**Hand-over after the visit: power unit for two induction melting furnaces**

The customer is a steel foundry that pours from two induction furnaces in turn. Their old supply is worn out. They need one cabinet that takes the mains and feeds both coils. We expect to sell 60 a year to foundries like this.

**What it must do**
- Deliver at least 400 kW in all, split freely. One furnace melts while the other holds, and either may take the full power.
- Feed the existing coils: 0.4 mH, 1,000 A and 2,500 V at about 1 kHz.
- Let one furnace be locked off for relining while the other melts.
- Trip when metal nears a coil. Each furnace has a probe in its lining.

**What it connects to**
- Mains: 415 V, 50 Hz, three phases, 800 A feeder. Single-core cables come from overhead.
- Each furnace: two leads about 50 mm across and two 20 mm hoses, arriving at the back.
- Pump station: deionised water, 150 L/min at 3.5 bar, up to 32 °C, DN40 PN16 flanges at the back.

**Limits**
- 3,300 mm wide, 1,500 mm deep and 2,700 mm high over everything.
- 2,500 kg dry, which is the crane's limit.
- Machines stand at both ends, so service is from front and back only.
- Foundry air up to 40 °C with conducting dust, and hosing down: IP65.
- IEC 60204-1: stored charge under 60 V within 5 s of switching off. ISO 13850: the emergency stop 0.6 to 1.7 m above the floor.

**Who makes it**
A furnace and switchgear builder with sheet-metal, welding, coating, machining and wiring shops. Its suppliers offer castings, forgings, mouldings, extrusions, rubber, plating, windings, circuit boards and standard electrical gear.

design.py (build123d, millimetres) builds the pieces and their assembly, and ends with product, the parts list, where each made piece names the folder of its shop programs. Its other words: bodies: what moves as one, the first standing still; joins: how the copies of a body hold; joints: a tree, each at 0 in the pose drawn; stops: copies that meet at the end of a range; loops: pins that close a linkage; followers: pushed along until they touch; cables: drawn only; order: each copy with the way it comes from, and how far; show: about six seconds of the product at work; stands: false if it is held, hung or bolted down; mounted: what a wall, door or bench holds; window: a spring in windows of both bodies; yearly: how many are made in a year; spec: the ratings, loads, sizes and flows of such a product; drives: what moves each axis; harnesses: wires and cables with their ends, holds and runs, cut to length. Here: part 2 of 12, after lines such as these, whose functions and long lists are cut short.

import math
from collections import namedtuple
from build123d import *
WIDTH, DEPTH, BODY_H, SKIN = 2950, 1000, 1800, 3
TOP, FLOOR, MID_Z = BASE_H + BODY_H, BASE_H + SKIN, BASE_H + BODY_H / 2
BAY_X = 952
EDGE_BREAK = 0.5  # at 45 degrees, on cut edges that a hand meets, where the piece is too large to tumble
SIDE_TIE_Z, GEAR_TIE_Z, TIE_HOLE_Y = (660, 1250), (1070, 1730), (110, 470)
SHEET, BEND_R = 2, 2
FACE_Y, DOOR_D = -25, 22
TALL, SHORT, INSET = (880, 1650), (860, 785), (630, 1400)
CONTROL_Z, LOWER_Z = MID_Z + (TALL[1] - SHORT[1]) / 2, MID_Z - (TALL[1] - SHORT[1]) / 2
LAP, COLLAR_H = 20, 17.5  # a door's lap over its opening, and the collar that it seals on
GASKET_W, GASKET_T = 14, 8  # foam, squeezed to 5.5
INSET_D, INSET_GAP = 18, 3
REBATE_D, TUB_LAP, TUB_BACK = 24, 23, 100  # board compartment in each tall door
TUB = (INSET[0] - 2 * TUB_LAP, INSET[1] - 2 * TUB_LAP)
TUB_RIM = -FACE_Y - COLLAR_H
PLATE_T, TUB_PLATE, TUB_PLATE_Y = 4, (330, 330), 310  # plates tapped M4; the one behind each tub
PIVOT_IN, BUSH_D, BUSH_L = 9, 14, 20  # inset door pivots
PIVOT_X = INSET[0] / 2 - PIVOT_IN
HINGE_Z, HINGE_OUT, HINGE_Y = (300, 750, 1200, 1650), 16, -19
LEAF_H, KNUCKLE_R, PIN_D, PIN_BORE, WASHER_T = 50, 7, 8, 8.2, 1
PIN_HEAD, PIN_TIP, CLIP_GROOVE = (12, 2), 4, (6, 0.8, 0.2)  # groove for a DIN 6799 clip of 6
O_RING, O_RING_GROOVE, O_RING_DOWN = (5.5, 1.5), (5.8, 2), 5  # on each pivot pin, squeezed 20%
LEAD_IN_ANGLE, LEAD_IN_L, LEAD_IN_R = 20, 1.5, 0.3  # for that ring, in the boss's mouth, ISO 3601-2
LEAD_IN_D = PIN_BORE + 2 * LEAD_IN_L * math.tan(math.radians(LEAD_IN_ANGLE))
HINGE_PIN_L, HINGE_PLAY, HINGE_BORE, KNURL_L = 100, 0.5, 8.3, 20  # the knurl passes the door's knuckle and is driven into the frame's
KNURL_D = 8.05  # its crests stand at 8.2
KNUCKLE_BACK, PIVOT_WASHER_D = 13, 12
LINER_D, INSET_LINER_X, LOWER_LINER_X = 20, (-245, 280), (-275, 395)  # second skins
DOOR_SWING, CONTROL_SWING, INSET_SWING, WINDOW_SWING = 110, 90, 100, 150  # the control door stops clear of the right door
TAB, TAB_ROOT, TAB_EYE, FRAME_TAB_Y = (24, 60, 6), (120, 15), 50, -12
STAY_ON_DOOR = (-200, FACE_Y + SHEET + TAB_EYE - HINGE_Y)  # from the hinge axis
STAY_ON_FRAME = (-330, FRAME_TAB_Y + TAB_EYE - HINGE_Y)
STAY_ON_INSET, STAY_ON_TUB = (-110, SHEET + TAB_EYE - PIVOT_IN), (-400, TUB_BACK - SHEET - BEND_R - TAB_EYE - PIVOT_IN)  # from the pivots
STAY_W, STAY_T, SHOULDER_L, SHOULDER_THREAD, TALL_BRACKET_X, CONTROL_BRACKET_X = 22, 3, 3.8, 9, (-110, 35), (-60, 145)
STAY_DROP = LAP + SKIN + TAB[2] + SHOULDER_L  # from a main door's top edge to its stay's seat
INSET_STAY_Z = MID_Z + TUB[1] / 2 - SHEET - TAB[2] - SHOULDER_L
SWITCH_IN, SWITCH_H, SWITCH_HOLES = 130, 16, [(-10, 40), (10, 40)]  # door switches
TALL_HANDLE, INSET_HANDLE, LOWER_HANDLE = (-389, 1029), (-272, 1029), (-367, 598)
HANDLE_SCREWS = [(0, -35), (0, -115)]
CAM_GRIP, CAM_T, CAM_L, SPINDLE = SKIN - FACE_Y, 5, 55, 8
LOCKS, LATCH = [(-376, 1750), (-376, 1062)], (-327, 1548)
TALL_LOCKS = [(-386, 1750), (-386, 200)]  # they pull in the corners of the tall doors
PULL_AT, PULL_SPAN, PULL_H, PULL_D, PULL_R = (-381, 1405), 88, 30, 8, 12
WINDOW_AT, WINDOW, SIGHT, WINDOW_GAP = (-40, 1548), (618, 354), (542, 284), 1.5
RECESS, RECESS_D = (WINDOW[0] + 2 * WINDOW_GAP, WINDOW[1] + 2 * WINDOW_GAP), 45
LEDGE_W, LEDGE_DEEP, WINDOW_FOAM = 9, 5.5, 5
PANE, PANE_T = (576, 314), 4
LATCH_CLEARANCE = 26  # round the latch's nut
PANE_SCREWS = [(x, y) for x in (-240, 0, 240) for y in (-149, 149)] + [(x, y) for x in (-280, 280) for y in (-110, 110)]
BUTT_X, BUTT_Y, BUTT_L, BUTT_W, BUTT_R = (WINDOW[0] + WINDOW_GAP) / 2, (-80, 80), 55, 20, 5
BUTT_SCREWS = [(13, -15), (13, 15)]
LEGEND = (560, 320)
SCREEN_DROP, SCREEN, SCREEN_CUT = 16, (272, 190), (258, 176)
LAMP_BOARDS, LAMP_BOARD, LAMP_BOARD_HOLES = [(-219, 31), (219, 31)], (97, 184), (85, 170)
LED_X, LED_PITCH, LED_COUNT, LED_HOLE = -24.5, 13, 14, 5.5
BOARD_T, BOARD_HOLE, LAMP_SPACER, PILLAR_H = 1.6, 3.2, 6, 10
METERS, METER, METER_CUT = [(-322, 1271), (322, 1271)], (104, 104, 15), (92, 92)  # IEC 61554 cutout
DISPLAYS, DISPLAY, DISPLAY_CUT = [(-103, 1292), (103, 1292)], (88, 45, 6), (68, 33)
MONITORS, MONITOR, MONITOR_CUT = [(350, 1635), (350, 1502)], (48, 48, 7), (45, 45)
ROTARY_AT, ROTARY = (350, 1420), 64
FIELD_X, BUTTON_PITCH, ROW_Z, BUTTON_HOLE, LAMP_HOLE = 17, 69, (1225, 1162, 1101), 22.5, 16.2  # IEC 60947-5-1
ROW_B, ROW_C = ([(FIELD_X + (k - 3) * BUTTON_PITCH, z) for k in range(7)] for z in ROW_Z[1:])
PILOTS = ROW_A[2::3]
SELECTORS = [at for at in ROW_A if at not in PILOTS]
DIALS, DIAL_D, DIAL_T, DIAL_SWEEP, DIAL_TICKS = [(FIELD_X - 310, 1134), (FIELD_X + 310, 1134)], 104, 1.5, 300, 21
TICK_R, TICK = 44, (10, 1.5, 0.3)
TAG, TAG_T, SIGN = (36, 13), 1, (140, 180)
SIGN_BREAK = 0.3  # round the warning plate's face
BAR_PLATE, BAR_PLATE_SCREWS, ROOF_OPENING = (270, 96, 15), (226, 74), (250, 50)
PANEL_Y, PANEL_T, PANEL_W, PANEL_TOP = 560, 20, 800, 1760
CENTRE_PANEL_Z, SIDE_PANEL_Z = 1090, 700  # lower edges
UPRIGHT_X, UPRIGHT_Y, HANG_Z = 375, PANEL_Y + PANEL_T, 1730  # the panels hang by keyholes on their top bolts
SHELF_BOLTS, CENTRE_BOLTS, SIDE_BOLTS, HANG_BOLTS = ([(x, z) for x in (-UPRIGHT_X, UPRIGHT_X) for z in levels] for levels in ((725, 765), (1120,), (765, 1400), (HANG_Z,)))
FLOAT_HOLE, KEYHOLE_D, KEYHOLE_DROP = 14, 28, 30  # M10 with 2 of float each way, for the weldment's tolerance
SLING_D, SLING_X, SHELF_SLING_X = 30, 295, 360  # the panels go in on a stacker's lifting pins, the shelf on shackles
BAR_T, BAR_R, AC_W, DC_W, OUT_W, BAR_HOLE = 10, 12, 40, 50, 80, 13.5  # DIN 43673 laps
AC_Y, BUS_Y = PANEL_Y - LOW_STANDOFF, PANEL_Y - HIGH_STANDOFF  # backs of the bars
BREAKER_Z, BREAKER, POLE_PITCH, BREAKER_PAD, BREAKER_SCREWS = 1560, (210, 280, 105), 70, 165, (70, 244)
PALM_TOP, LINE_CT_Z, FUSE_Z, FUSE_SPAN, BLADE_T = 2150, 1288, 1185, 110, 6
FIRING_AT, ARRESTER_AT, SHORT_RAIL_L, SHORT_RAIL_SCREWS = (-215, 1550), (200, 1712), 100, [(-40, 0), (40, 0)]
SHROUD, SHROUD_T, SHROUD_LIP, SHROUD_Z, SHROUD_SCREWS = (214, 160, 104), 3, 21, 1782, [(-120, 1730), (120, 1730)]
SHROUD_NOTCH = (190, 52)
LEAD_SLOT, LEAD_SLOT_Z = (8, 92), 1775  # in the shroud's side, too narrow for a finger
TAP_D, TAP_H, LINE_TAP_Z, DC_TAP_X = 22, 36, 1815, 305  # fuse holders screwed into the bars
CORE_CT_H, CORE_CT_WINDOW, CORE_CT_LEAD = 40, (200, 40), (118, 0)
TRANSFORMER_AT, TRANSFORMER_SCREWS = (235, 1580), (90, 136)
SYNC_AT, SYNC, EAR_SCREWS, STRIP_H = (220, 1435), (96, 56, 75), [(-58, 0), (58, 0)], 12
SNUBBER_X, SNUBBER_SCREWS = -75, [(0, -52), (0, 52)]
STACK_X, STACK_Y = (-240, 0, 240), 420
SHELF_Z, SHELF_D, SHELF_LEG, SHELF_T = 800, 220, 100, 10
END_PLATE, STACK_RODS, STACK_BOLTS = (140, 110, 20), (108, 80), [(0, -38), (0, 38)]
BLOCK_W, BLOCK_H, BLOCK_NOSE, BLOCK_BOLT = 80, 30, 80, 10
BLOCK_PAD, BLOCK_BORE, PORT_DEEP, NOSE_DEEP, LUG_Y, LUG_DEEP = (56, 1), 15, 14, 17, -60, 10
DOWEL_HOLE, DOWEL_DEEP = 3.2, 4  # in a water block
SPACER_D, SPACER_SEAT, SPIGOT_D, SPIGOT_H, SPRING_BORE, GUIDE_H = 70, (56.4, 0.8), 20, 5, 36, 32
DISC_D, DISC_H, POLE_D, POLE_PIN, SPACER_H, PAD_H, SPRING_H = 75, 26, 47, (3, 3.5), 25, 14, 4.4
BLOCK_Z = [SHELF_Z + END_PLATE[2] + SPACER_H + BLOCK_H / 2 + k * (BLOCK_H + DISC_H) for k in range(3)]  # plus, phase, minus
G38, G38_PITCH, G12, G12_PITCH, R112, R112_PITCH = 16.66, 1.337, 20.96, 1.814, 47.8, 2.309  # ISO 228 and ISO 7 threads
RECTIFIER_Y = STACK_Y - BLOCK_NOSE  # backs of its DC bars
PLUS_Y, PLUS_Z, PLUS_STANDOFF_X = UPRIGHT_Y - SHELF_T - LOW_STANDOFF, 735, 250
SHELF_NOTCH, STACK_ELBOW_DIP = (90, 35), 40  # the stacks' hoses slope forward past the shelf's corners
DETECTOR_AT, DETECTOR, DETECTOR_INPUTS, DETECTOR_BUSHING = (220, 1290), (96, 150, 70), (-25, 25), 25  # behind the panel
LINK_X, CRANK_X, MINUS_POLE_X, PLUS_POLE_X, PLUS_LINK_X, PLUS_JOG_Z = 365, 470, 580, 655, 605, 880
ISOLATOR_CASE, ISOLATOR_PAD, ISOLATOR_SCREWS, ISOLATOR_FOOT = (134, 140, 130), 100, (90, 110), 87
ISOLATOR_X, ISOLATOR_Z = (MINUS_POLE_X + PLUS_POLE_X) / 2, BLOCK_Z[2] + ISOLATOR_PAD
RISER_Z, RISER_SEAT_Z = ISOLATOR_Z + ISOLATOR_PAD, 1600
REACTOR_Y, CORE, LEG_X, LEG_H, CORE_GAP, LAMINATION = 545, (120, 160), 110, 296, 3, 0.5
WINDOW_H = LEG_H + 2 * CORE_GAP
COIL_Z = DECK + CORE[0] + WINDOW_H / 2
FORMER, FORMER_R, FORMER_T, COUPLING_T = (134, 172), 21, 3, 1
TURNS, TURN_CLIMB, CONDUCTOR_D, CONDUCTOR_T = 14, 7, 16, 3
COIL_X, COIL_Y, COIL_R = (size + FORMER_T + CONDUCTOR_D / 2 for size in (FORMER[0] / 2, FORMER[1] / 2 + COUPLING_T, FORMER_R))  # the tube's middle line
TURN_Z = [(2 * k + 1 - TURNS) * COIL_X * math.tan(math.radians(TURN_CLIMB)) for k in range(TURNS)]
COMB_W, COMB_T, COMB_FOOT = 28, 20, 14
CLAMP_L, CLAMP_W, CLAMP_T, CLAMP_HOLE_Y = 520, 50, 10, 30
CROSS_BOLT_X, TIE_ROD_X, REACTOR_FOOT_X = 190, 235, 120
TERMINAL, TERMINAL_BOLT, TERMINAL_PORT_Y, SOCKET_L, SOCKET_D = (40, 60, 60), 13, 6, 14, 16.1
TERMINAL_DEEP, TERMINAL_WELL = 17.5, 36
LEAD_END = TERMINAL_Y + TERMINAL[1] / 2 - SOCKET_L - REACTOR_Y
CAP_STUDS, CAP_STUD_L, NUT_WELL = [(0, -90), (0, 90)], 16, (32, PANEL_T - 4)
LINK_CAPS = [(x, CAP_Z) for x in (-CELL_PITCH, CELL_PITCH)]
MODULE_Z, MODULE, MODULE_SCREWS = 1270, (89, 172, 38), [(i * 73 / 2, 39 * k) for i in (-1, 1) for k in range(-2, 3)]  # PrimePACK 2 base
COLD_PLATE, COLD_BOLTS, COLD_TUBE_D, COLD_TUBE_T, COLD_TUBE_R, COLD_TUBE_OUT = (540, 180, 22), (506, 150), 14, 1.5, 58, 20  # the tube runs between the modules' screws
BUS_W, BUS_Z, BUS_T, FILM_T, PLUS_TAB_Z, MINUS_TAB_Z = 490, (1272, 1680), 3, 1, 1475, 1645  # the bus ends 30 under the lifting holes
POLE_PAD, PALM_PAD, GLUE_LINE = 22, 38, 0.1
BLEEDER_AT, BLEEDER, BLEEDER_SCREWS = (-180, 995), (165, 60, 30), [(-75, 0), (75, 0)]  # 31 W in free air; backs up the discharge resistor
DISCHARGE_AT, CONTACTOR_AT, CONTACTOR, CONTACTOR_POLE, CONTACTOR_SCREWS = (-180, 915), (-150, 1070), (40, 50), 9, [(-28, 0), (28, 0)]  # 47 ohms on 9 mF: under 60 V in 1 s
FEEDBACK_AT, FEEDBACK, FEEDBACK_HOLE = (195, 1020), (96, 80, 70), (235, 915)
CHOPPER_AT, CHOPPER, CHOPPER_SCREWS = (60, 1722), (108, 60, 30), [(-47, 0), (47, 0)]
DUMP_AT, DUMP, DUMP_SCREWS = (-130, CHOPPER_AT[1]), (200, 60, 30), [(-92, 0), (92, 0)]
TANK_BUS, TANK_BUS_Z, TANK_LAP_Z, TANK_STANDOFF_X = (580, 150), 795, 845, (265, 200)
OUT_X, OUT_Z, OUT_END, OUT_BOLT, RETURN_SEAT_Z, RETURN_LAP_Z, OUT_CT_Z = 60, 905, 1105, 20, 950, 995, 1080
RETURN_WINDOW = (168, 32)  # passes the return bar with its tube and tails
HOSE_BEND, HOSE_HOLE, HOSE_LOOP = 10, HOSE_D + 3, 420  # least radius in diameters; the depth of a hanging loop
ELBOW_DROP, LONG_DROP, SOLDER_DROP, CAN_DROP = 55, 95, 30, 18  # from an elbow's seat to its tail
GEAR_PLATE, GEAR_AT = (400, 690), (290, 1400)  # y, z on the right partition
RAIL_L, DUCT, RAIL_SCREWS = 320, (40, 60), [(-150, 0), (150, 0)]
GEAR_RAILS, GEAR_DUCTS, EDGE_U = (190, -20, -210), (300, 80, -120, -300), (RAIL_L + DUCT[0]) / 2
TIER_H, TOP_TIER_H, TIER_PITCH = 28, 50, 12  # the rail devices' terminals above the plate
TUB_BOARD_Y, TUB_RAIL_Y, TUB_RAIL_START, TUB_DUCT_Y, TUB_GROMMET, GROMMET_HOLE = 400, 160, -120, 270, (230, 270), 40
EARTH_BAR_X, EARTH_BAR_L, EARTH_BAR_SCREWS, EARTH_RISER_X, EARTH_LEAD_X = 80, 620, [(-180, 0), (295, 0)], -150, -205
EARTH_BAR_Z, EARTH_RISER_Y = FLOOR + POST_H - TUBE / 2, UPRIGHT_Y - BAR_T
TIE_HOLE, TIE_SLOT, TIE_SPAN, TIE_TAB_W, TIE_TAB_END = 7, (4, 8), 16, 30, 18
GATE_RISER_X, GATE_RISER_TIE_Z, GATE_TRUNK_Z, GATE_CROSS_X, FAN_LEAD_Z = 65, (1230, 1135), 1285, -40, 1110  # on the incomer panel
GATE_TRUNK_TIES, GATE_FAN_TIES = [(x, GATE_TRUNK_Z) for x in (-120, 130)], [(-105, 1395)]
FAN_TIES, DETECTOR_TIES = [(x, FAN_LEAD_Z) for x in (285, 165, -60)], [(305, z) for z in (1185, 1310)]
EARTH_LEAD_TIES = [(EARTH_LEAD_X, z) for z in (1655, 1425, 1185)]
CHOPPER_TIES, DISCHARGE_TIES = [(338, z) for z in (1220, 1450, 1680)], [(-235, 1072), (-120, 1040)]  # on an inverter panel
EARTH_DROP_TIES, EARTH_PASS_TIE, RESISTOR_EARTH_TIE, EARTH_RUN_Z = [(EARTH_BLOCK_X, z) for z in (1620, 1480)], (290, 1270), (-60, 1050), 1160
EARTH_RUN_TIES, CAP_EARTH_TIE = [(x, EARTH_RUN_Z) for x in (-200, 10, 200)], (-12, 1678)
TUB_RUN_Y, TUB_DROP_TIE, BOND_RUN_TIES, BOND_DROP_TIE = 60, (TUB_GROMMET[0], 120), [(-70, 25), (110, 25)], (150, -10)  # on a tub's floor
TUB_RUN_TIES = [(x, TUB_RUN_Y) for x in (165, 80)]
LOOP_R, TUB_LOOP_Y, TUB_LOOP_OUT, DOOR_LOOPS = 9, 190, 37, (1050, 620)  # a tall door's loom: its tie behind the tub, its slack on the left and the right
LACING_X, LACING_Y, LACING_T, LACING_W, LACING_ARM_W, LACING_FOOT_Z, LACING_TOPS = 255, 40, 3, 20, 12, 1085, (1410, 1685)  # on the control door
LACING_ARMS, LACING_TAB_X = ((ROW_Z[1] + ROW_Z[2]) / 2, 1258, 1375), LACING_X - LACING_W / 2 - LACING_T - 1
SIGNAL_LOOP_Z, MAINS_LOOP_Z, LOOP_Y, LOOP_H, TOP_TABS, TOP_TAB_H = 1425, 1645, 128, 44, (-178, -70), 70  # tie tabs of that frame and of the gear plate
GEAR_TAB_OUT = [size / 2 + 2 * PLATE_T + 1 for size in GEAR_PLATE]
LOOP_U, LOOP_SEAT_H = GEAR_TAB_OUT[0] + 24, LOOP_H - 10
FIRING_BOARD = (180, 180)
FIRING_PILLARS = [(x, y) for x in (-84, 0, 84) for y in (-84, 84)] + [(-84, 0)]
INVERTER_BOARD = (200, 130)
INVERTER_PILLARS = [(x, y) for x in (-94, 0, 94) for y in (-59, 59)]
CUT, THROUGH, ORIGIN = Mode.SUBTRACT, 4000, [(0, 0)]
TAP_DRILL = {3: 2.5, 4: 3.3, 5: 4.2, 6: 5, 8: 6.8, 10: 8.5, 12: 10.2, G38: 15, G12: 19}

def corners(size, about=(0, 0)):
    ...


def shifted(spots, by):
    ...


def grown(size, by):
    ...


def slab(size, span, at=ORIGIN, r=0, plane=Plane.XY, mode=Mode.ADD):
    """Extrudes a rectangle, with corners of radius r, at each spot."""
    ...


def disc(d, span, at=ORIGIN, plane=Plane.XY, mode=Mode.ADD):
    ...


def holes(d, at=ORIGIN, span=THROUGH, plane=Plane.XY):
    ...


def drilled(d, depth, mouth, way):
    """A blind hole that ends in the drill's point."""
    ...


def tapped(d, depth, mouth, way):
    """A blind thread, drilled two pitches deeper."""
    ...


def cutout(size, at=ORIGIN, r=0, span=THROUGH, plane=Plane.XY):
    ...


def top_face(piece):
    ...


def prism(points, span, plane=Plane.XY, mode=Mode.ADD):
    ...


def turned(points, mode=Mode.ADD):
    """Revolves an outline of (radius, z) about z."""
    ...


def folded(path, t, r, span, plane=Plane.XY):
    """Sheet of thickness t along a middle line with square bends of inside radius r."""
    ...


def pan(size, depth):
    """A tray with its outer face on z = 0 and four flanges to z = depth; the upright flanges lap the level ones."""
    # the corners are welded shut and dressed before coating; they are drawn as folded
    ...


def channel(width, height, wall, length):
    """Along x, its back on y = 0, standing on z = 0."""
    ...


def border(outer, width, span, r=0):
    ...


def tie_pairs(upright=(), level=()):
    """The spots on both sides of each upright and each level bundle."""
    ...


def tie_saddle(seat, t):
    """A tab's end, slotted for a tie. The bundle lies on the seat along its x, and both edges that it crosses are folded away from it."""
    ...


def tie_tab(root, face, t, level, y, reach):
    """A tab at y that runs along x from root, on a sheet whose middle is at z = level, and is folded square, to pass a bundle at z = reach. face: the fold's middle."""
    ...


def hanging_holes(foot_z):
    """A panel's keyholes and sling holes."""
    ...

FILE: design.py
def make_bar_plate():
    with BuildPart() as piece:
        slab(BAR_PLATE, (0, BAR_PLATE[2]), r=5)
        cutout((AC_W + 4, BAR_T + 1), [(k * POLE_PITCH, 0) for k in (-1, 0, 1)], 3)
        holes(6.6, corners(BAR_PLATE_SCREWS) + [CORE_CT_LEAD])
    return piece.part


# ======== Doors


def handle_holes(at, door_z):
    at = (at[0], at[1] - door_z)
    holes(20.5, [at])
    holes(5.5, shifted(HANDLE_SCREWS, at))


def cam_slot(x, y, z):
    """A slot in the left wall for the cam at x, y, z, and a hole behind it for its screw."""
    cutout((72, 2 * CAM_T + 1), [(y - 23, z - CAM_T - 0.5)], 1, (-THROUGH, 0), Plane.YZ)
    holes(14, [(x, y)])


def make_tall_door(edge_break=EDGE_BREAK):
    with BuildPart() as piece:
        pan(TALL, -DOOR_D)
        cutout(grown(INSET, INSET_GAP))
        if edge_break:
            chamfer(top_face(piece).inner_wires()[0].edges(), edge_break)
        handle_holes(TALL_HANDLE, MID_Z)
        holes(BUTTON_HOLE, shifted(TALL_LOCKS, (0, -MID_Z)))
    return piece.part


def make_door_rebate():
    with BuildPart() as piece:
        pan(grown(INSET, INSET_GAP + SHEET), REBATE_D)
        cutout(TUB)
        holes(PIN_BORE, [(PIVOT_X, REBATE_D + SHEET - PIVOT_IN)], plane=Plane.XZ)
    return piece.part


def make_door_tub():
    with BuildPart() as piece:
        pan(TUB, TUB_BACK - TUB_RIM)
        cam_slot(INSET_HANDLE[0], INSET_HANDLE[1] - MID_Z, TUB_BACK - CAM_GRIP)
        holes(3.4, shifted(INVERTER_PILLARS, (0, TUB_BOARD_Y)))
        holes(4.5, shifted(RAIL_SCREWS, (0, TUB_RAIL_Y)))
        holes(GROMMET_HOLE, [TUB_GROMMET])
        cutout(TIE_SLOT, tie_pairs([TUB_DROP_TIE, BOND_DROP_TIE]), 1)
        cutout(TIE_SLOT[::-1], tie_pairs(level=TUB_RUN_TIES + BOND_RUN_TIES), 1)
        holes(8, [(PIVOT_X + STAY_ON_TUB[0], SHEET + BEND_R + TAB_EYE)], (-THROUGH, 0), Plane.XZ)  # clears the stay's screw
    return piece.part


def make_tub_plate():  # its tab holds the door's loom
    with BuildPart() as piece:
        slab(TUB_PLATE, (-PLATE_T, 0), [(0, TUB_PLATE_Y)], 10)
        tie_tab(TUB_PLATE[0] / 2, TUB_GROMMET[0] - LOOP_R - PLATE_T / 2, PLATE_T, -PLATE_T / 2, TUB_LOOP_Y, -TUB_LOOP_OUT)
        holes(3, shifted(INVERTER_PILLARS, (0, TUB_BOARD_Y)))  # M3
        holes(4, shifted(RAIL_SCREWS, (0, TUB_RAIL_Y)))  # M4
    return piece.part


def make_inset_door():
    with BuildPart() as piece:
        pan(INSET, -INSET_D)
        handle_holes(INSET_HANDLE, MID_Z)
        holes(PIN_BORE, [(PIVOT_X, -PIVOT_IN)], plane=Plane.XZ)
    return piece.part


def make_lower_door():
    with BuildPart() as piece:
        pan(SHORT, -DOOR_D)
        handle_holes(LOWER_HANDLE, LOWER_Z)
    return piece.part


def liner(span, top):
    """A second skin, welded by its rim. It closes its door into a box that keeps the gasket down and takes the stay's pull."""
    with BuildPart() as piece:
        pan((span[1] - span[0], 2 * (top - TAB[2])), LINER_D)
    return piece.part


def make_inset_liner():
    return liner(INSET_LINER_X, INSET_STAY_Z - MID_Z)


def make_lower_liner():
    return liner(LOWER_LINER_X, SHORT[1] / 2 - STAY_DROP)


def make_control_door(edge_break=EDGE_BREAK):
    middle = (0, -CONTROL_Z)
    devices = shifted(SELECTORS + ROW_B + ROW_C + [ROTARY_AT], middle)
    window = (WINDOW_AT[0], WINDOW_AT[1] - CONTROL_Z)
    with BuildPart() as piece:
        pan(SHORT, -DOOR_D)
        cutout(RECESS, [window])
        if edge_break:
            chamfer(top_face(piece).inner_wires()[0].edges(), edge_break)
        for size, spots in ((METER_CUT, METERS), (DISPLAY_CUT, DISPLAYS), (MONITOR_CUT, MONITORS)):
            cutout(grown(size, 0.2), shifted(spots, middle))
        holes(BUTTON_HOLE, devices + shifted(LOCKS, middle))
        cutout((3.2, 4), shifted(devices, (0, 10.9)))  # notch against turning
        holes(LAMP_HOLE, shifted(PILOTS, middle))
        holes(10.5, shifted(DIALS, middle))
        holes(4.5, [(PULL_AT[0], PULL_AT[1] - CONTROL_Z + j * PULL_SPAN / 2) for j in (-1, 1)])
        holes(4.5, shifted([(BUTT_X + u, y + v) for y in BUTT_Y for u, v in BUTT_SCREWS], window))
    return piece.part


def door_gasket(middle_line):
    with BuildPart() as piece:
        border(grown(middle_line, GASKET_W / 2), GASKET_W, (-GASKET_T, 0), 8)
    return piece.part


def make_tall_gasket():
    return door_gasket(grown(TALL, -LAP - SKIN / 2))


def make_short_gasket():
    return door_gasket(grown(SHORT, -LAP - SKIN / 2))


def make_inset_gasket():
    return door_gasket(grown(TUB, -SHEET / 2))


FRAME_KNUCKLE = [(-KNUCKLE_R, -HINGE_Y), (-KNUCKLE_R, -KNUCKLE_R, KNUCKLE_R), (KNUCKLE_BACK, -KNUCKLE_R, KNUCKLE_R), (KNUCKLE_BACK, -HINGE_Y)]


def make_door_knuckle():
    with BuildPart() as piece:
        slab((HINGE_OUT, 2 * KNUCKLE_R), (0, LEAF_H), [(-HINGE_OUT / 2, 0)])
        disc(2 * KNUCKLE_R, (0, LEAF_H))
        holes(HINGE_BORE)
    return piece.part


def make_frame_knuckle():
    with BuildPart() as piece:
        prism(FRAME_KNUCKLE, (0, LEAF_H))
        holes(PIN_D)
    return piece.part


def headed_pin(length):
    turned([(0, PIN_HEAD[1]), (PIN_HEAD[0] / 2, PIN_HEAD[1]), (PIN_HEAD[0] / 2, 0), (PIN_D / 2, 0), (PIN_D / 2, 0.6 - length), (PIN_D / 2 - 0.6, -length), (0, -length)])


HINGE_GRIP, PIVOT_GRIP = 2 * LEAF_H + WASHER_T, 2 * BUSH_L + 2 * SHEET + INSET_GAP


def make_hinge_pin():
    with BuildPart() as piece:
        headed_pin(HINGE_PIN_L)
        disc(KNURL_D, (1 - HINGE_PIN_L, KNURL_L - HINGE_PIN_L))  # straight knurl
    return piece.part


def make_pivot_pin():
    with BuildPart() as piece:
        headed_pin(PIVOT_GRIP + PIN_TIP)
        for (root, width), top in ((CLIP_GROOVE[:2], -PIVOT_GRIP - CLIP_GROOVE[2]), (O_RING_GROOVE, O_RING_GROOVE[1] / 2 - O_RING_DOWN)):
            turned([(root / 2, top), (PIN_D, top), (PIN_D, top - width), (root / 2, top - width)], CUT)
    return piece.part


def ring(outer, bore, height):
    with BuildPart() as piece:
        disc(outer, (0, height))
        holes(bore)
    return piece.part


def make_hinge_washer():
    return ring(2 * KNUCKLE_R, HINGE_BORE, WASHER_T)


def make_pivot_washer():
    return ring(PIVOT_WASHER_D, PIN_BORE, INSET_GAP)


def make_pivot_boss():
    with BuildPart() as piece:
        disc(BUSH_D, (0, BUSH_L))
        chamfer(piece.edges().group_by(Axis.Z)[0], BEND_R)  # clears the door's bend
        mouth = [(PIN_BORE / 2, BUSH_L - LEAD_IN_L, LEAD_IN_R), (LEAD_IN_D / 2, BUSH_L, LEAD_IN_R), (BUSH_D, BUSH_L)]
        turned([(0, 0), (PIN_BORE / 2, 0), *mouth, (0, BUSH_L + 1)], CUT)  # the bore, with the O-ring's lead-in
    return piece.part


def make_stay_tab():  # its wide root spreads the stay's pull over the sheet
    half = [(TAB_ROOT[0] / 2, 0), (TAB_ROOT[0] / 2, TAB_ROOT[1]), (TAB[0] / 2, TAB[1], 8)]
    with BuildPart() as piece:
        prism(half + [(-x, *rest) for x, *rest in half[::-1]], (0, TAB[2]))
        holes(6, [(0, TAB_EYE)])  # M6
    return piece.part

def stay_bracket(span, reach):
    """Its leg lies on the door and ends on the welded box below, which takes the stay's pull. Origin on the door, level with the stay's seat."""
    mid = TAB[2] / 2
    with BuildPart() as piece:
        folded([(mid, -reach), (mid, -mid), (TAB[1], -mid)], TAB[2], TAB[2], span, Plane.YZ)
        fillet(piece.edges().filter_by(Axis.Z).group_by(Axis.Y)[-1], 15)
        holes(6, [(0, TAB_EYE)])  # M6
    return piece.part


def make_tall_stay_bracket():
    return stay_bracket(TALL_BRACKET_X, (TALL[1] - INSET[1]) / 2 - INSET_GAP - SHEET - STAY_DROP)


def make_control_stay_bracket():
    return stay_bracket(CONTROL_BRACKET_X, CONTROL_Z - WINDOW_AT[1] + (SHORT[1] - RECESS[1]) / 2 - SHEET - STAY_DROP)


def make_switch_tab():
    with BuildPart() as piece:
        prism([(-20, 0), (20, 0), (20, TAB[1], 5), (-20, TAB[1], 5)], (0, TAB[2]))
        holes(4, SWITCH_HOLES)  # M4
    return piece.part


STAYS = {"Door stay": (STAY_ON_DOOR, STAY_ON_FRAME, DOOR_SWING), "Control stay": (STAY_ON_DOOR, STAY_ON_FRAME, CONTROL_SWING), "Inset stay": (STAY_ON_INSET, STAY_ON_TUB, INSET_SWING)}


def slotted_stay(on_door, on_frame, swing):
    """A friction stay. The slot's far end stops the door."""
    near, far = ((Vector(*on_frame) - Vector(*on_door).rotate(Axis.Z, turn)).length - less for turn, less in ((0, 8), (swing, 0.15)))
    with BuildPart() as piece:
        with BuildSketch():
            with Locations(((far + 8) / 2, 0)):
                SlotCenterToCenter(far + 8, STAY_W)
            with Locations(((near + far) / 2, 0)):
                SlotCenterToCenter(far - near, PIN_D + 0.3, mode=CUT)
            Circle(PIN_BORE / 2, mode=CUT)
        extrude(amount=STAY_T)
    return piece.part


def make_door_stay():
    return slotted_stay(*STAYS["Door stay"])


def make_control_stay():
    return slotted_stay(*STAYS["Control stay"])


def make_inset_stay():  # stops the door before its face meets the rebate's edge
    return slotted_stay(*STAYS["Inset stay"])


def make_warning_plate():
    with BuildPart() as piece:
        slab(SIGN, (0, TAG_T), r=3)
        chamfer(top_face(piece).edges(), SIGN_BREAK)
    return piece.part


# ======== Control door

LAMP_SCREWS = [s for at in LAMP_BOARDS for s in corners(LAMP_BOARD_HOLES, at)]
LEDS = [(x + LED_X, y + (k - (LED_COUNT - 1) / 2) * LED_PITCH) for x, y in LAMP_BOARDS for k in range(LED_COUNT)]


def screen_holes():
    cutout(grown(SCREEN_CUT, 0.2), [(0, -SCREEN_DROP)])
    holes(3.4, LAMP_SCREWS)
    holes(LED_HOLE, LEDS)


def make_screen_box():
    with BuildPart() as piece:
        pan(grown(RECESS, SHEET), RECESS_D)
        cam_slot(LATCH[0] - WINDOW_AT[0], 0, RECESS_D + SHEET - CAM_GRIP)
        screen_holes()
    return piece.part


def make_lacing_frame():  # stands behind the instruments on four feet; its arms pass between their rows
    mid = FACE_Y - LACING_Y - LACING_T / 2
    with BuildPart() as piece:
        for x, top in zip((-LACING_X, LACING_X), LACING_TOPS):
            folded([(LACING_FOOT_Z, -SHEET), (LACING_FOOT_Z, mid), (top, mid), (top, -SHEET - RECESS_D)], LACING_T, LACING_T, (x - LACING_W / 2, x + LACING_W / 2), Plane.YZ)
        slab((2 * LACING_X, LACING_ARM_W), (mid - LACING_T / 2, mid + LACING_T / 2), [(0, z) for z in LACING_ARMS])
        for z in (SIGNAL_LOOP_Z, MAINS_LOOP_Z):
            tie_tab(LACING_X, LACING_TAB_X - LACING_T / 2, LACING_T, mid, z, FACE_Y - LOOP_Y)
    return piece.part


def make_legend_plate():
    with BuildPart() as piece:
        slab(LEGEND, (0, SHEET), r=3)
        screen_holes()
    return piece.part


def make_window_ledge():
    with BuildPart() as piece:
        border(RECESS, LEDGE_W, (-SHEET, 0))
    return piece.part


def make_window_gasket():  # foam of 5, squeezed to 3.5
    with BuildPart() as piece:
        border(WINDOW, LEDGE_W - WINDOW_GAP, (0, WINDOW_FOAM))
    return piece.part


def make_window_frame():
    with BuildPart() as piece:
        slab(WINDOW, (-SHEET, 0), r=1)
        cutout(SIGHT, r=1)
        chamfer(top_face(piece).edges(), EDGE_BREAK)
        holes(4.5, PANE_SCREWS + [(BUTT_X - u, y + v) for y in BUTT_Y for u, v in BUTT_SCREWS])
        holes(LAMP_HOLE, [(LATCH[0] - WINDOW_AT[0], 0)])
    return piece.part


def make_window_pane():
    with BuildPart() as piece:
        slab(PANE, (-PANE_T, 0), r=4)
        holes(5.5, PANE_SCREWS)
        holes(LATCH_CLEARANCE, [(LATCH[0] - WINDOW_AT[0], 0)])
    return piece.part


def make_glazing_frame():  # presses the pane on evenly
    with BuildPart() as piece:
        slab(PANE, (-PLATE_T, 0), r=4)
        cutout(SIGHT, r=1)
        holes(4, PANE_SCREWS)  # M4
        holes(LATCH_CLEARANCE, [(LATCH[0] - WINDOW_AT[0], 0)])
    return piece.part


def make_door_pull():
    with BuildPart() as piece:
        with BuildLine(Plane.YZ):
            FilletPolyline((-PULL_SPAN / 2, 0), (-PULL_SPAN / 2, PULL_H), (PULL_SPAN / 2, PULL_H), (PULL_SPAN / 2, 0), radius=PULL_R)
        with BuildSketch():
            with Locations((0, -PULL_SPAN / 2)):
                Circle(PULL_D / 2)
        sweep()
        for y in (-PULL_SPAN / 2, PULL_SPAN / 2):
            tapped(4, 8, (0, y, 0), (0, 0, 1))
    return piece.part


def make_dial_plate():
    with BuildPart() as piece:
        disc(DIAL_D, (0, DIAL_T))
        holes(10.5)
        with BuildSketch(Plane.XY.offset(DIAL_T)):
            with PolarLocations(TICK_R, DIAL_TICKS, 90 - DIAL_SWEEP / 2, DIAL_SWEEP, endpoint=True):
                SlotOverall(TICK[0], TICK[1])
        extrude(amount=-TICK[2], mode=CUT)
    return piece.part


def make_legend_tag():
    with BuildPart() as piece:
        slab(TAG, (0, TAG_T), r=1)
    return piece.part


def bare_board(size, screws):
    with BuildPart() as piece:
        slab(size, (0, BOARD_T))
        holes(BOARD_HOLE, screws)
    return piece.part


def make_lamp_board():
    return bare_board(LAMP_BOARD, corners(LAMP_BOARD_HOLES))


def make_inverter_board():
    return bare_board(INVERTER_BOARD, INVERTER_PILLARS)


def make_firing_board():
    return bare_board(FIRING_BOARD, FIRING_PILLARS)


def make_gear_plate():  # its tabs hold the control door's loops and the leads from the incoming bars
    mid, seat = PLATE_T / 2, PLATE_T / 2 + LOOP_SEAT_H
    side, top = (out - mid for out in GEAR_TAB_OUT)
    with BuildPart() as piece:
        slab(GEAR_PLATE, (0, PLATE_T), r=5)
        for v in (SIGNAL_LOOP_Z - GEAR_AT[1], MAINS_LOOP_Z - GEAR_AT[1]):
            folded([(GEAR_PLATE[0] / 2, mid), (side, mid), (side, seat), (LOOP_U + TIE_TAB_END, seat)], PLATE_T, PLATE_T, TIE_TAB_W, Plane.XZ.offset(-v))
            tie_saddle(Plane((LOOP_U, v, seat + mid), (0, 1, 0), (0, 0, 1)), PLATE_T)
        for u, high in zip(TOP_TABS, (TOP_TAB_H, PLATE_T + TOP_TIER_H)):
            folded([(GEAR_PLATE[1] / 2, mid), (top, mid), (top, high + TIE_TAB_END)], PLATE_T, PLATE_T, TIE_TAB_W, Plane.YZ.offset(u))
        cutout(TIE_SLOT, tie_pairs([(TOP_TABS[0], PLATE_T + TOP_TAB_H)]), 1, plane=Plane.XZ)
        tie_saddle(Plane((TOP_TABS[1], top + mid, PLATE_T + TOP_TIER_H), (1, 0, 0), (0, 1, 0)), PLATE_T)
        holes(7, [(GEAR_AT[0] - y, z - GEAR_AT[1]) for y in TIE_HOLE_Y for z in GEAR_TIE_Z])
        holes(4, [s for y in GEAR_RAILS for s in shifted(RAIL_SCREWS, (0, y))])  # M4
    return piece.part


EARTH_TERMINALS = [(x, 0) for x in (140, 180, 220)]


def make_earth_bar():
    with BuildPart() as piece:
        slab((EARTH_BAR_L, AC_W), (0, BAR_T))
        holes(6.6, EARTH_BAR_SCREWS)
        holes(6, EARTH_TERMINALS)  # M6
        holes(10, [(x - EARTH_BAR_X, 0) for x in (EARTH_RISER_X, EARTH_LEAD_X)])  # M10
    return piece.part


def roof_palm(foot_z, foot_hole):
    """Rises into the roof box, where a cable's lug is bolted on."""
    top = PALM_TOP - foot_z
    with BuildPart() as piece:
        slab((AC_W, top + AC_W / 2), (0, BAR_T), [(0, (top - AC_W / 2) / 2)])
        holes(foot_hole)
        holes(BAR_HOLE, [(0, top - 20), (0, top - 60)])
    return piece.part


def make_earth_riser():
    return roof_palm(EARTH_BAR_Z, 11)


# ======== Incomer and rectifier. Flat bars and panels have their origin at their lowest bolt or edge.

FUSE_TOP, FUSE_FOOT = FUSE_Z + FUSE_SPAN / 2, FUSE_Z - FUSE_SPAN / 2
FUSE_BOLTS = [(x, z) for x in STACK_X for z in (FUSE_TOP, FUSE_FOOT)]
SNUBBERS = [(x + SNUBBER_X, FUSE_Z) for x in STACK_X]
NOSE_BOLTS = [(-BLOCK_BOLT, 0), (BLOCK_BOLT, 0)]
RECTIFIER_BOLTS = [s for x in STACK_X for s in shifted(NOSE_BOLTS, (x, 0))]
IN_LEAD_X, OUT_LEAD_X, LEAD_Z, CATHODE_LAP_X = COIL_X - LEG_X, COIL_X + LEG_X, COIL_Z + TURN_Z[-1], STACK_X[0] / 2
TERMINAL_BOLTS = [(0, -TERMINAL_BOLT), (0, TERMINAL_BOLT)]


def make_incomer_panel():
    height, foot = PANEL_TOP - CENTRE_PANEL_Z, (0, -CENTRE_PANEL_Z)
    with BuildPart() as piece:
        slab((PANEL_W, height), (-PANEL_T, 0), [(0, height / 2)], 5)
        holes(FLOAT_HOLE, shifted(CENTRE_BOLTS, foot))
        hanging_holes(CENTRE_PANEL_Z)
        risers = [(x + GATE_RISER_X, z) for x in STACK_X for z in GATE_RISER_TIE_Z]
        holes(TIE_HOLE, shifted(tie_pairs(risers + DETECTOR_TIES + EARTH_LEAD_TIES, GATE_TRUNK_TIES + GATE_FAN_TIES + FAN_TIES), foot))
        holes(10, shifted(FUSE_BOLTS, foot))  # M10
        holes(6, shifted(corners(BREAKER_SCREWS, (0, BREAKER_Z)) + corners(TRANSFORMER_SCREWS, TRANSFORMER_AT), foot))  # M6
        holes(6, shifted(shifted(EAR_SCREWS, SYNC_AT) + shifted(EAR_SCREWS, DETECTOR_AT), foot))  # M6
        for d, spots in ((5, SHROUD_SCREWS), (4, [s for at in SNUBBERS for s in shifted(SNUBBER_SCREWS, at)] + shifted(SHORT_RAIL_SCREWS, ARRESTER_AT)), (3, shifted(FIRING_PILLARS, FIRING_AT))):
            for x, y in shifted(spots, foot):
                tapped(d, 2 * d + 2, (x, y, 0), (0, 0, -1))
    return piece.part


def make_incoming_bar():
    with BuildPart() as piece:
        add(roof_palm(BREAKER_Z + BREAKER_PAD, BAR_HOLE))
        holes(6, [(0, LINE_TAP_Z - BREAKER_Z - BREAKER_PAD)])  # M6
    return piece.part


def make_terminal_shroud():  # with its back, it boxes in the bars that stay live, from the breaker up to the roof
    wall, lip, low, high = (SHROUD[0] - SHROUD_T) / 2, SHROUD[0] / 2 + SHROUD_LIP, 1.5 * SHROUD_T, SHROUD[2] - SHROUD_T / 2
    with BuildPart() as piece:
        folded([(-lip, low), (-wall, low), (-wall, high), (wall, high), (wall, low), (lip, low)], SHROUD_T, SHROUD_T, SHROUD[1], Plane.XZ)
        holes(5.5, shifted(SHROUD_SCREWS, (0, -SHROUD_Z)))
        cutout((LEAD_SLOT[0], 2 * LEAD_SLOT[1]), [(LEAD_SLOT_Z - SHROUD_Z, 0)], 3, (0, THROUGH), Plane.YZ)
    return piece.part


def make_shroud_back():  # closes the gap over the panel
    with BuildPart() as piece:
        slab((SHROUD[0] + 2 * SHROUD_LIP, SHROUD[1]), (0, SHROUD_T), r=3)
        holes(6.6, shifted(SHROUD_SCREWS, (0, -SHROUD_Z)))
        cutout((SHROUD_NOTCH[0], 2 * SHROUD_NOTCH[1]), [(0, -SHROUD[1] / 2)], 4)  # passes the breaker's pads
    return piece.part


FEED_RISE = BREAKER_Z - BREAKER_PAD - FUSE_TOP


def make_middle_feed_bar():
    with BuildPart() as piece:
        slab((AC_W, FEED_RISE + AC_W), (0, BAR_T), [(0, FEED_RISE / 2)])
        holes(11)
        holes(BAR_HOLE, [(0, FEED_RISE)])
    return piece.part


def make_outer_feed_bar():  # turned over for the left phase
    w, pole, run = AC_W / 2, POLE_PITCH - STACK_X[2], 100
    with BuildPart() as piece:
        prism([(-w, -w), (w, -w), (w, run + w, 20), (pole + w, run + w, 6), (pole + w, FEED_RISE + w), (pole - w, FEED_RISE + w), (pole - w, run - w, 20), (-w, run - w, 6)], (0, BAR_T))
        holes(11)
        holes(BAR_HOLE, [(pole, FEED_RISE)])
    return piece.part


def make_phase_bar():
    rise = FUSE_FOOT - BLOCK_Z[1]
    with BuildPart() as piece:
        slab((AC_W, rise + AC_W), (0, BAR_T), [(0, rise / 2)])
        holes(9, NOSE_BOLTS)
        holes(11, [(0, rise)])
    return piece.part


def make_rectifier_shelf():  # origin at the heel, top and back
    with BuildPart() as piece:
        folded([(-SHELF_D, -SHELF_T / 2), (-SHELF_T / 2, -SHELF_T / 2), (-SHELF_T / 2, -SHELF_LEG)], SHELF_T, 12, PANEL_W, Plane.YZ)
        holes(11, [s for x in STACK_X for s in shifted(STACK_BOLTS, (x, STACK_Y - UPRIGHT_Y))])
        holes(FLOAT_HOLE, shifted(SHELF_BOLTS, (0, -SHELF_Z)), plane=Plane.XZ)
        holes(SLING_D, [(x, STACK_Y - UPRIGHT_Y) for x in (-SHELF_SLING_X, SHELF_SLING_X)])
        holes(10, [(x, PLUS_Z - SHELF_Z) for x in (-PLUS_STANDOFF_X, PLUS_STANDOFF_X)], plane=Plane.XZ)  # M10
        cutout([2 * size for size in SHELF_NOTCH], [(s * PANEL_W / 2, -SHELF_D) for s in (-1, 1)], 10)
    return piece.part


def make_stack_base():
    with BuildPart() as piece:
        slab(END_PLATE, (0, END_PLATE[2]), r=8)
        holes(10, corners(STACK_RODS) + STACK_BOLTS)  # M10
        holes(SPIGOT_D)
    return piece.part


def make_stack_head():
    with BuildPart() as piece:
        slab(END_PLATE, (0, END_PLATE[2]), r=8)
        holes(BAR_HOLE, corners(STACK_RODS))
        holes(SPRING_BORE)
    return piece.part


SPACER_OUTLINE = [(SPIGOT_D / 2 - 0.6, -SPIGOT_H), (SPIGOT_D / 2 - 0.1, 0.5 - SPIGOT_H), (SPIGOT_D / 2 - 0.1, 0), (SPACER_D / 2 - 1, 0), (SPACER_D / 2, 1)]
GUIDE_R, THRUST_H = SPRING_BORE / 2 - 0.25, PAD_H + GUIDE_H
THRUST_OUTLINE = [(GUIDE_R - 1, THRUST_H), (GUIDE_R, THRUST_H - 1), (GUIDE_R, PAD_H), (DISC_D / 2 - 0.5, PAD_H), (DISC_D / 2, PAD_H - 0.5)]


def make_stack_insulator():
    rim = SPACER_H + SPACER_SEAT[1]
    with BuildPart() as piece:
        turned([(0, -SPIGOT_H), *SPACER_OUTLINE, (SPACER_D / 2, rim), (0, rim)])
        holes(SPACER_SEAT[0], span=(SPACER_H, rim))  # centres a water block by its pad
    return piece.part


def make_thrust_piece():  # guides the disc springs; its tip stands 3.2 above the head at full load
    with BuildPart() as piece:
        turned([(0, THRUST_H), *THRUST_OUTLINE, (DISC_D / 2, 0), (0, 0)])
        holes(SPIGOT_D, span=(0, SPIGOT_H + 1))
    return piece.part


def make_water_block():
    with BuildPart() as piece:
        slab((BLOCK_W, BLOCK_NOSE + BLOCK_W / 2), BLOCK_H - 2 * BLOCK_PAD[1], [(0, (BLOCK_W / 2 - BLOCK_NOSE) / 2)])
        disc(BLOCK_PAD[0], BLOCK_H)  # lapped seats for the thyristors' poles
        holes(BLOCK_BORE, plane=Plane.YZ)
        for span in ((-BLOCK_W / 2, PORT_DEEP - BLOCK_W / 2), (BLOCK_W / 2 - PORT_DEEP, BLOCK_W / 2)):
            holes(G38, span=span, plane=Plane.YZ)  # G3/8 ports
        for span in ((-BLOCK_H / 2, DOWEL_DEEP - BLOCK_H / 2), (BLOCK_H / 2 - DOWEL_DEEP, BLOCK_H / 2)):
            holes(DOWEL_HOLE, span=span)
        for x, _ in NOSE_BOLTS:
            tapped(8, NOSE_DEEP, (x, -BLOCK_NOSE, 0), (0, 1, 0))
        tapped(4, LUG_DEEP, (-BLOCK_W / 2, LUG_Y, 0), (1, 0, 0))  # for a snubber's lead
    return piece.part


def make_minus_bar():
    with BuildPart() as piece:
        slab((2 * LINK_X + DC_W, DC_W), (0, BAR_T))
        holes(9, RECTIFIER_BOLTS)
        holes(BAR_HOLE, [(-LINK_X, 0), (LINK_X, 0)])
        holes(6, [(DC_TAP_X, 0)])  # M6
    return piece.part


def make_cathode_bar():
    with BuildPart() as piece:
        slab((2 * STACK_X[2] + 60, DC_W), (0, BAR_T))
        holes(9, RECTIFIER_BOLTS)
        holes(BAR_HOLE, [(CATHODE_LAP_X, 0)])
    return piece.part


COIL_INLETS = TERMINAL_BOLTS + shifted(TERMINAL_BOLTS, (-2 * IN_LEAD_X, -2 * TURN_Z[-1]))


def make_reactor_in_bar():  # feeds the left coil's top and the right coil's foot, so that their fluxes add; it passes between two stacks
    w, rise, lap, far, foot = DC_W / 2, BLOCK_Z[0] - LEAD_Z, CATHODE_LAP_X - IN_LEAD_X, -2 * IN_LEAD_X, -2 * TURN_Z[-1] - 30
    with BuildPart() as piece:
        prism([(far - w, -30, 10), (far - w, foot, 3), (far + w, foot, 3), (far + w, 30, 40), (lap + w, 30, 10), (lap + w, rise + w, 3), (lap - w, rise + w, 3), (lap - w, -30, 40)], (0, BAR_T))
        holes(11, COIL_INLETS)
        holes(BAR_HOLE, [(lap, rise)])
    return piece.part


def coil_outlet(lead_z):
    """Cranked back over the reactor."""
    rise, back, mid = PLUS_Z - lead_z, RECTIFIER_Y - PLUS_Y, BAR_T / 2
    with BuildPart() as piece:
        folded([(-TERMINAL[2] / 2, mid), (rise - 75, mid), (rise - 75, back + mid), (rise + DC_W / 2, back + mid)], BAR_T, BAR_R, DC_W, Plane.YZ)
        holes(11, TERMINAL_BOLTS)
        holes(BAR_HOLE, [(0, rise)])
    return piece.part


def make_reactor_out_bar():
    return coil_outlet(LEAD_Z)


def make_reactor_out_bar_left():
    return coil_outlet(COIL_Z + TURN_Z[0])


def make_plus_bar():  # one for each side bay; origin in the cabinet's middle
    with BuildPart() as piece:
        slab((LINK_X - OUT_LEAD_X + DC_W, DC_W), (0, BAR_T), [((LINK_X + OUT_LEAD_X) / 2, 0)])
        holes(11, [(PLUS_STANDOFF_X, 0)])
        holes(BAR_HOLE, [(OUT_LEAD_X, 0), (LINK_X, 0)])
        holes(6, [(DC_TAP_X, 0)])  # M6
    return piece.part


# ======== Bars to and from the DC isolators

LINK_BOLT = 11


def cranked_link(step, to_x):
    crank, mid = CRANK_X - LINK_X, BAR_T / 2
    folded([(-DC_W / 2, mid), (crank, mid), (crank, step + mid), (to_x - LINK_X, step + mid)], BAR_T, BAR_R, DC_W, Plane.XZ)
    holes(BAR_HOLE)


def make_minus_link():
    with BuildPart() as piece:
        cranked_link(RECTIFIER_Y - BAR_T - BUS_Y, MINUS_POLE_X + DC_W / 2)
        holes(BAR_HOLE, [(MINUS_POLE_X - LINK_X, 0)])
    return piece.part


def make_plus_link():  # rises beside the tank bus, then steps over at 45 degrees
    step, w, x, pole, jog, top = PLUS_Y - BAR_T - BUS_Y, DC_W / 2, PLUS_LINK_X - LINK_X, PLUS_POLE_X - LINK_X, PLUS_JOG_Z - PLUS_Z, BLOCK_Z[2] - PLUS_Z
    mitre, past = w * math.tan(math.radians(45 / 2)), jog + pole - x
    with BuildPart() as piece:
        cranked_link(step, PLUS_LINK_X - w)
        prism([(x - w, -w), (x + w, -w, 25), (x + w, jog - mitre, 20), (pole + w, past - mitre, 20), (pole + w, top + w),
               (pole - w, top + w), (pole - w, past + mitre, 20), (x - w, jog + mitre, 20)], (step, step + BAR_T))
        holes(BAR_HOLE, [(pole, top)])
    return piece.part


def make_plus_link_left():
    return mirror(make_plus_link(), Plane.YZ)


def make_minus_riser():  # turned over for the left bay
    w, rise, reach = DC_W / 2, MINUS_TAB_Z - RISER_Z, PLUS_POLE_X - MINUS_POLE_X
    with BuildPart() as piece:
        prism([(-w, -w), (w, -w), (w, rise - w, 10), (reach + w, rise - w), (reach + w, rise + w), (-w, rise + w, 25)], (0, BAR_T))
        holes(BAR_HOLE)
        holes(LINK_BOLT, [(0, RISER_SEAT_Z - RISER_Z)])
        holes(10, [(reach, rise)])  # M10
    return piece.part


def make_plus_riser():
    rise = PLUS_TAB_Z - RISER_Z
    with BuildPart() as piece:
        slab((DC_W, rise + DC_W), (0, BAR_T), [(0, rise / 2)])
        holes(BAR_HOLE)
        holes(10, [(0, rise)])  # M10
    return piece.part


# ======== Reactor. The laminations lie square to y.


def core_block(width, height):
    with BuildPart() as piece:
        slab((width, CORE[1]), (0, height))
    return piece.part


def make_core_yoke():
    return core_block(2 * LEG_X + CORE[0], CORE[0])


def make_core_limb():
    return core_block(CORE[0], LEG_H)


def make_gap_plate():
    return core_block(CORE[0], CORE_GAP)


def make_coil_former():
    with BuildPart() as piece:
        border(grown(FORMER, FORMER_T), FORMER_T, WINDOW_H, FORMER_R + FORMER_T)
    return piece.part


def coil_corners():
    """The middle line of half a coil: each turn lies level on three sides and climbs across the front."""
    turns = [(i * COIL_X, j * COIL_Y, z) for z in TURN_Z[:TURNS // 2] for i, j in ((-1, -1), (-1, 1), (1, 1), (1, -1))]
    return [(-COIL_X, LEAD_END, TURN_Z[0]), *turns[1:], (0, -COIL_Y, 0)]


def make_reactor_winding():  # carries the current and the water; two, end to end, make a coil
    with BuildPart() as piece:
        with BuildLine():
            FilletPolyline(*coil_corners(), radius=COIL_R)
        with BuildSketch(Plane(coil_corners()[0], x_dir=(0, 0, 1), z_dir=(0, 1, 0))):
            Circle(CONDUCTOR_D / 2)
            Circle(CONDUCTOR_D / 2 - CONDUCTOR_T, mode=CUT)
        sweep()
    return piece.part

def make_coil_comb():  # spaces the turns and props them between the yokes; x from the coil's axis
    foot, tips, back, h = COIL_X - CONDUCTOR_D / 2, COIL_X + 2, COIL_X - CONDUCTOR_D / 2 + COMB_W, WINDOW_H / 2
    with BuildPart() as piece:
        prism([(foot, -h), (back, -h), (back, h), (foot, h), (foot, h - COMB_FOOT), (tips, h - COMB_FOOT, 4.5), (tips, COMB_FOOT - h, 4.5), (foot, COMB_FOOT - h)], COMB_T)
        holes(CONDUCTOR_D + GLUE_LINE, [(COIL_X, z) for z in TURN_Z])
    return piece.part


def make_winding_terminal():  # brazed on the tube's end; takes the bar in front and the water on top
    _, back, top = (size / 2 for size in TERMINAL)
    with BuildPart() as piece:
        slab(TERMINAL, TERMINAL[2])
        drilled(TAP_DRILL[G38], TERMINAL_WELL, (0, TERMINAL_PORT_Y, top), (0, 0, -1))
        holes(G38, [(0, TERMINAL_PORT_Y)], (top - PORT_DEEP, top))  # G3/8 port
        holes(SOCKET_D, span=(-back, SOCKET_L - back), plane=Plane.XZ)
        holes(CONDUCTOR_D - 2 * CONDUCTOR_T, span=(-back, -TERMINAL_PORT_Y), plane=Plane.XZ)
        for _, z in TERMINAL_BOLTS:
            tapped(10, TERMINAL_DEEP, (0, -back, z), (0, 1, 0))
    return piece.part


def make_yoke_channel():
    with BuildPart() as piece:
        channel(CLAMP_W, CORE[0], CLAMP_T, CLAMP_L)
        holes(13.5, [(x, CORE[0] / 2) for x in (-CROSS_BOLT_X, CROSS_BOLT_X)], plane=Plane.XZ)
        holes(22, [(x, CORE[0] - 35) for x in (-220, 220)], plane=Plane.XZ)  # for shackles
        holes(13.5, [(x, CLAMP_HOLE_Y) for x in (-TIE_ROD_X, TIE_ROD_X)])
        holes(FLOAT_HOLE, [(x, CLAMP_HOLE_Y) for x in (-REACTOR_FOOT_X, REACTOR_FOOT_X)], (0, CLAMP_T))
    return piece.part


# ======== Inverter

RISER_SEAT, ISOLATOR_AT, RETURN_SEAT = (MINUS_POLE_X - BAY_X, RISER_SEAT_Z), (ISOLATOR_X - BAY_X, ISOLATOR_Z), (OUT_X, RETURN_SEAT_Z)
DISCHARGE_SCREWS = shifted(BLEEDER_SCREWS, BLEEDER_AT) + shifted(BLEEDER_SCREWS, DISCHARGE_AT) + shifted(CONTACTOR_SCREWS, CONTACTOR_AT)
CHOPPER_FIXINGS = shifted(CHOPPER_SCREWS, CHOPPER_AT) + shifted(DUMP_SCREWS, DUMP_AT)
CAP_NUTS = [s for at in LINK_CAPS for s in shifted(CAP_STUDS, at)]
COLD_OUTLET = (COLD_PLATE[0] / 2 + COLD_TUBE_OUT + SOLDER_DROP, MODULE_Z + COLD_TUBE_R)
TANK_STANDOFFS = [(s * x, TANK_LAP_Z) for x in TANK_STANDOFF_X for s in (-1, 1)]  # front pair, rear pair
OUT_BOLTS = [(-OUT_BOLT, 0), (OUT_BOLT, 0)]
TAB_X = PLUS_POLE_X - BAY_X


def either_side(spots):
    return [(s * x, z) for x, z in spots for s in (-1, 1)]


def make_inverter_panel():  # drilled for either bay
    height, foot = PANEL_TOP - SIDE_PANEL_Z, (0, -SIDE_PANEL_Z)
    standoffs = corners(COLD_BOLTS, (0, MODULE_Z)) + TANK_STANDOFFS + [RETURN_SEAT] + either_side([RISER_SEAT])
    with BuildPart() as piece:
        slab((PANEL_W, height), (-PANEL_T, 0), [(0, height / 2)], 5)
        holes(FLOAT_HOLE, shifted(SIDE_BOLTS, foot))
        hanging_holes(SIDE_PANEL_Z)
        holes(13, shifted(CAP_NUTS, foot))
        holes(NUT_WELL[0], shifted(CAP_NUTS, foot), (-PANEL_T, NUT_WELL[1] - PANEL_T))
        holes(10, shifted(standoffs, foot))  # M10
        for x, y in shifted(DISCHARGE_SCREWS + CHOPPER_FIXINGS, foot):
            tapped(5, 12, (x, y, 0), (0, 0, -1))
        holes(6, shifted(shifted(EAR_SCREWS, FEEDBACK_AT) + either_side(corners(ISOLATOR_SCREWS, ISOLATOR_AT)), foot))  # M6
        holes(11, shifted([FEEDBACK_HOLE], foot))
        upright = either_side([*CHOPPER_TIES, *EARTH_DROP_TIES, EARTH_PASS_TIE]) + [DISCHARGE_TIES[0], RESISTOR_EARTH_TIE]
        holes(TIE_HOLE, shifted(tie_pairs(upright, [*EARTH_RUN_TIES, CAP_EARTH_TIE, DISCHARGE_TIES[1]]), foot))
        holes(HOSE_HOLE, shifted(either_side([COLD_OUTLET]), foot))
        cutout(RETURN_WINDOW, shifted([(OUT_X + (RETURN_WINDOW[0] - OUT_W - 4) / 2, OUT_Z + (RETURN_WINDOW[1] - BAR_T - 1) / 2)], foot), 3)
    return piece.part
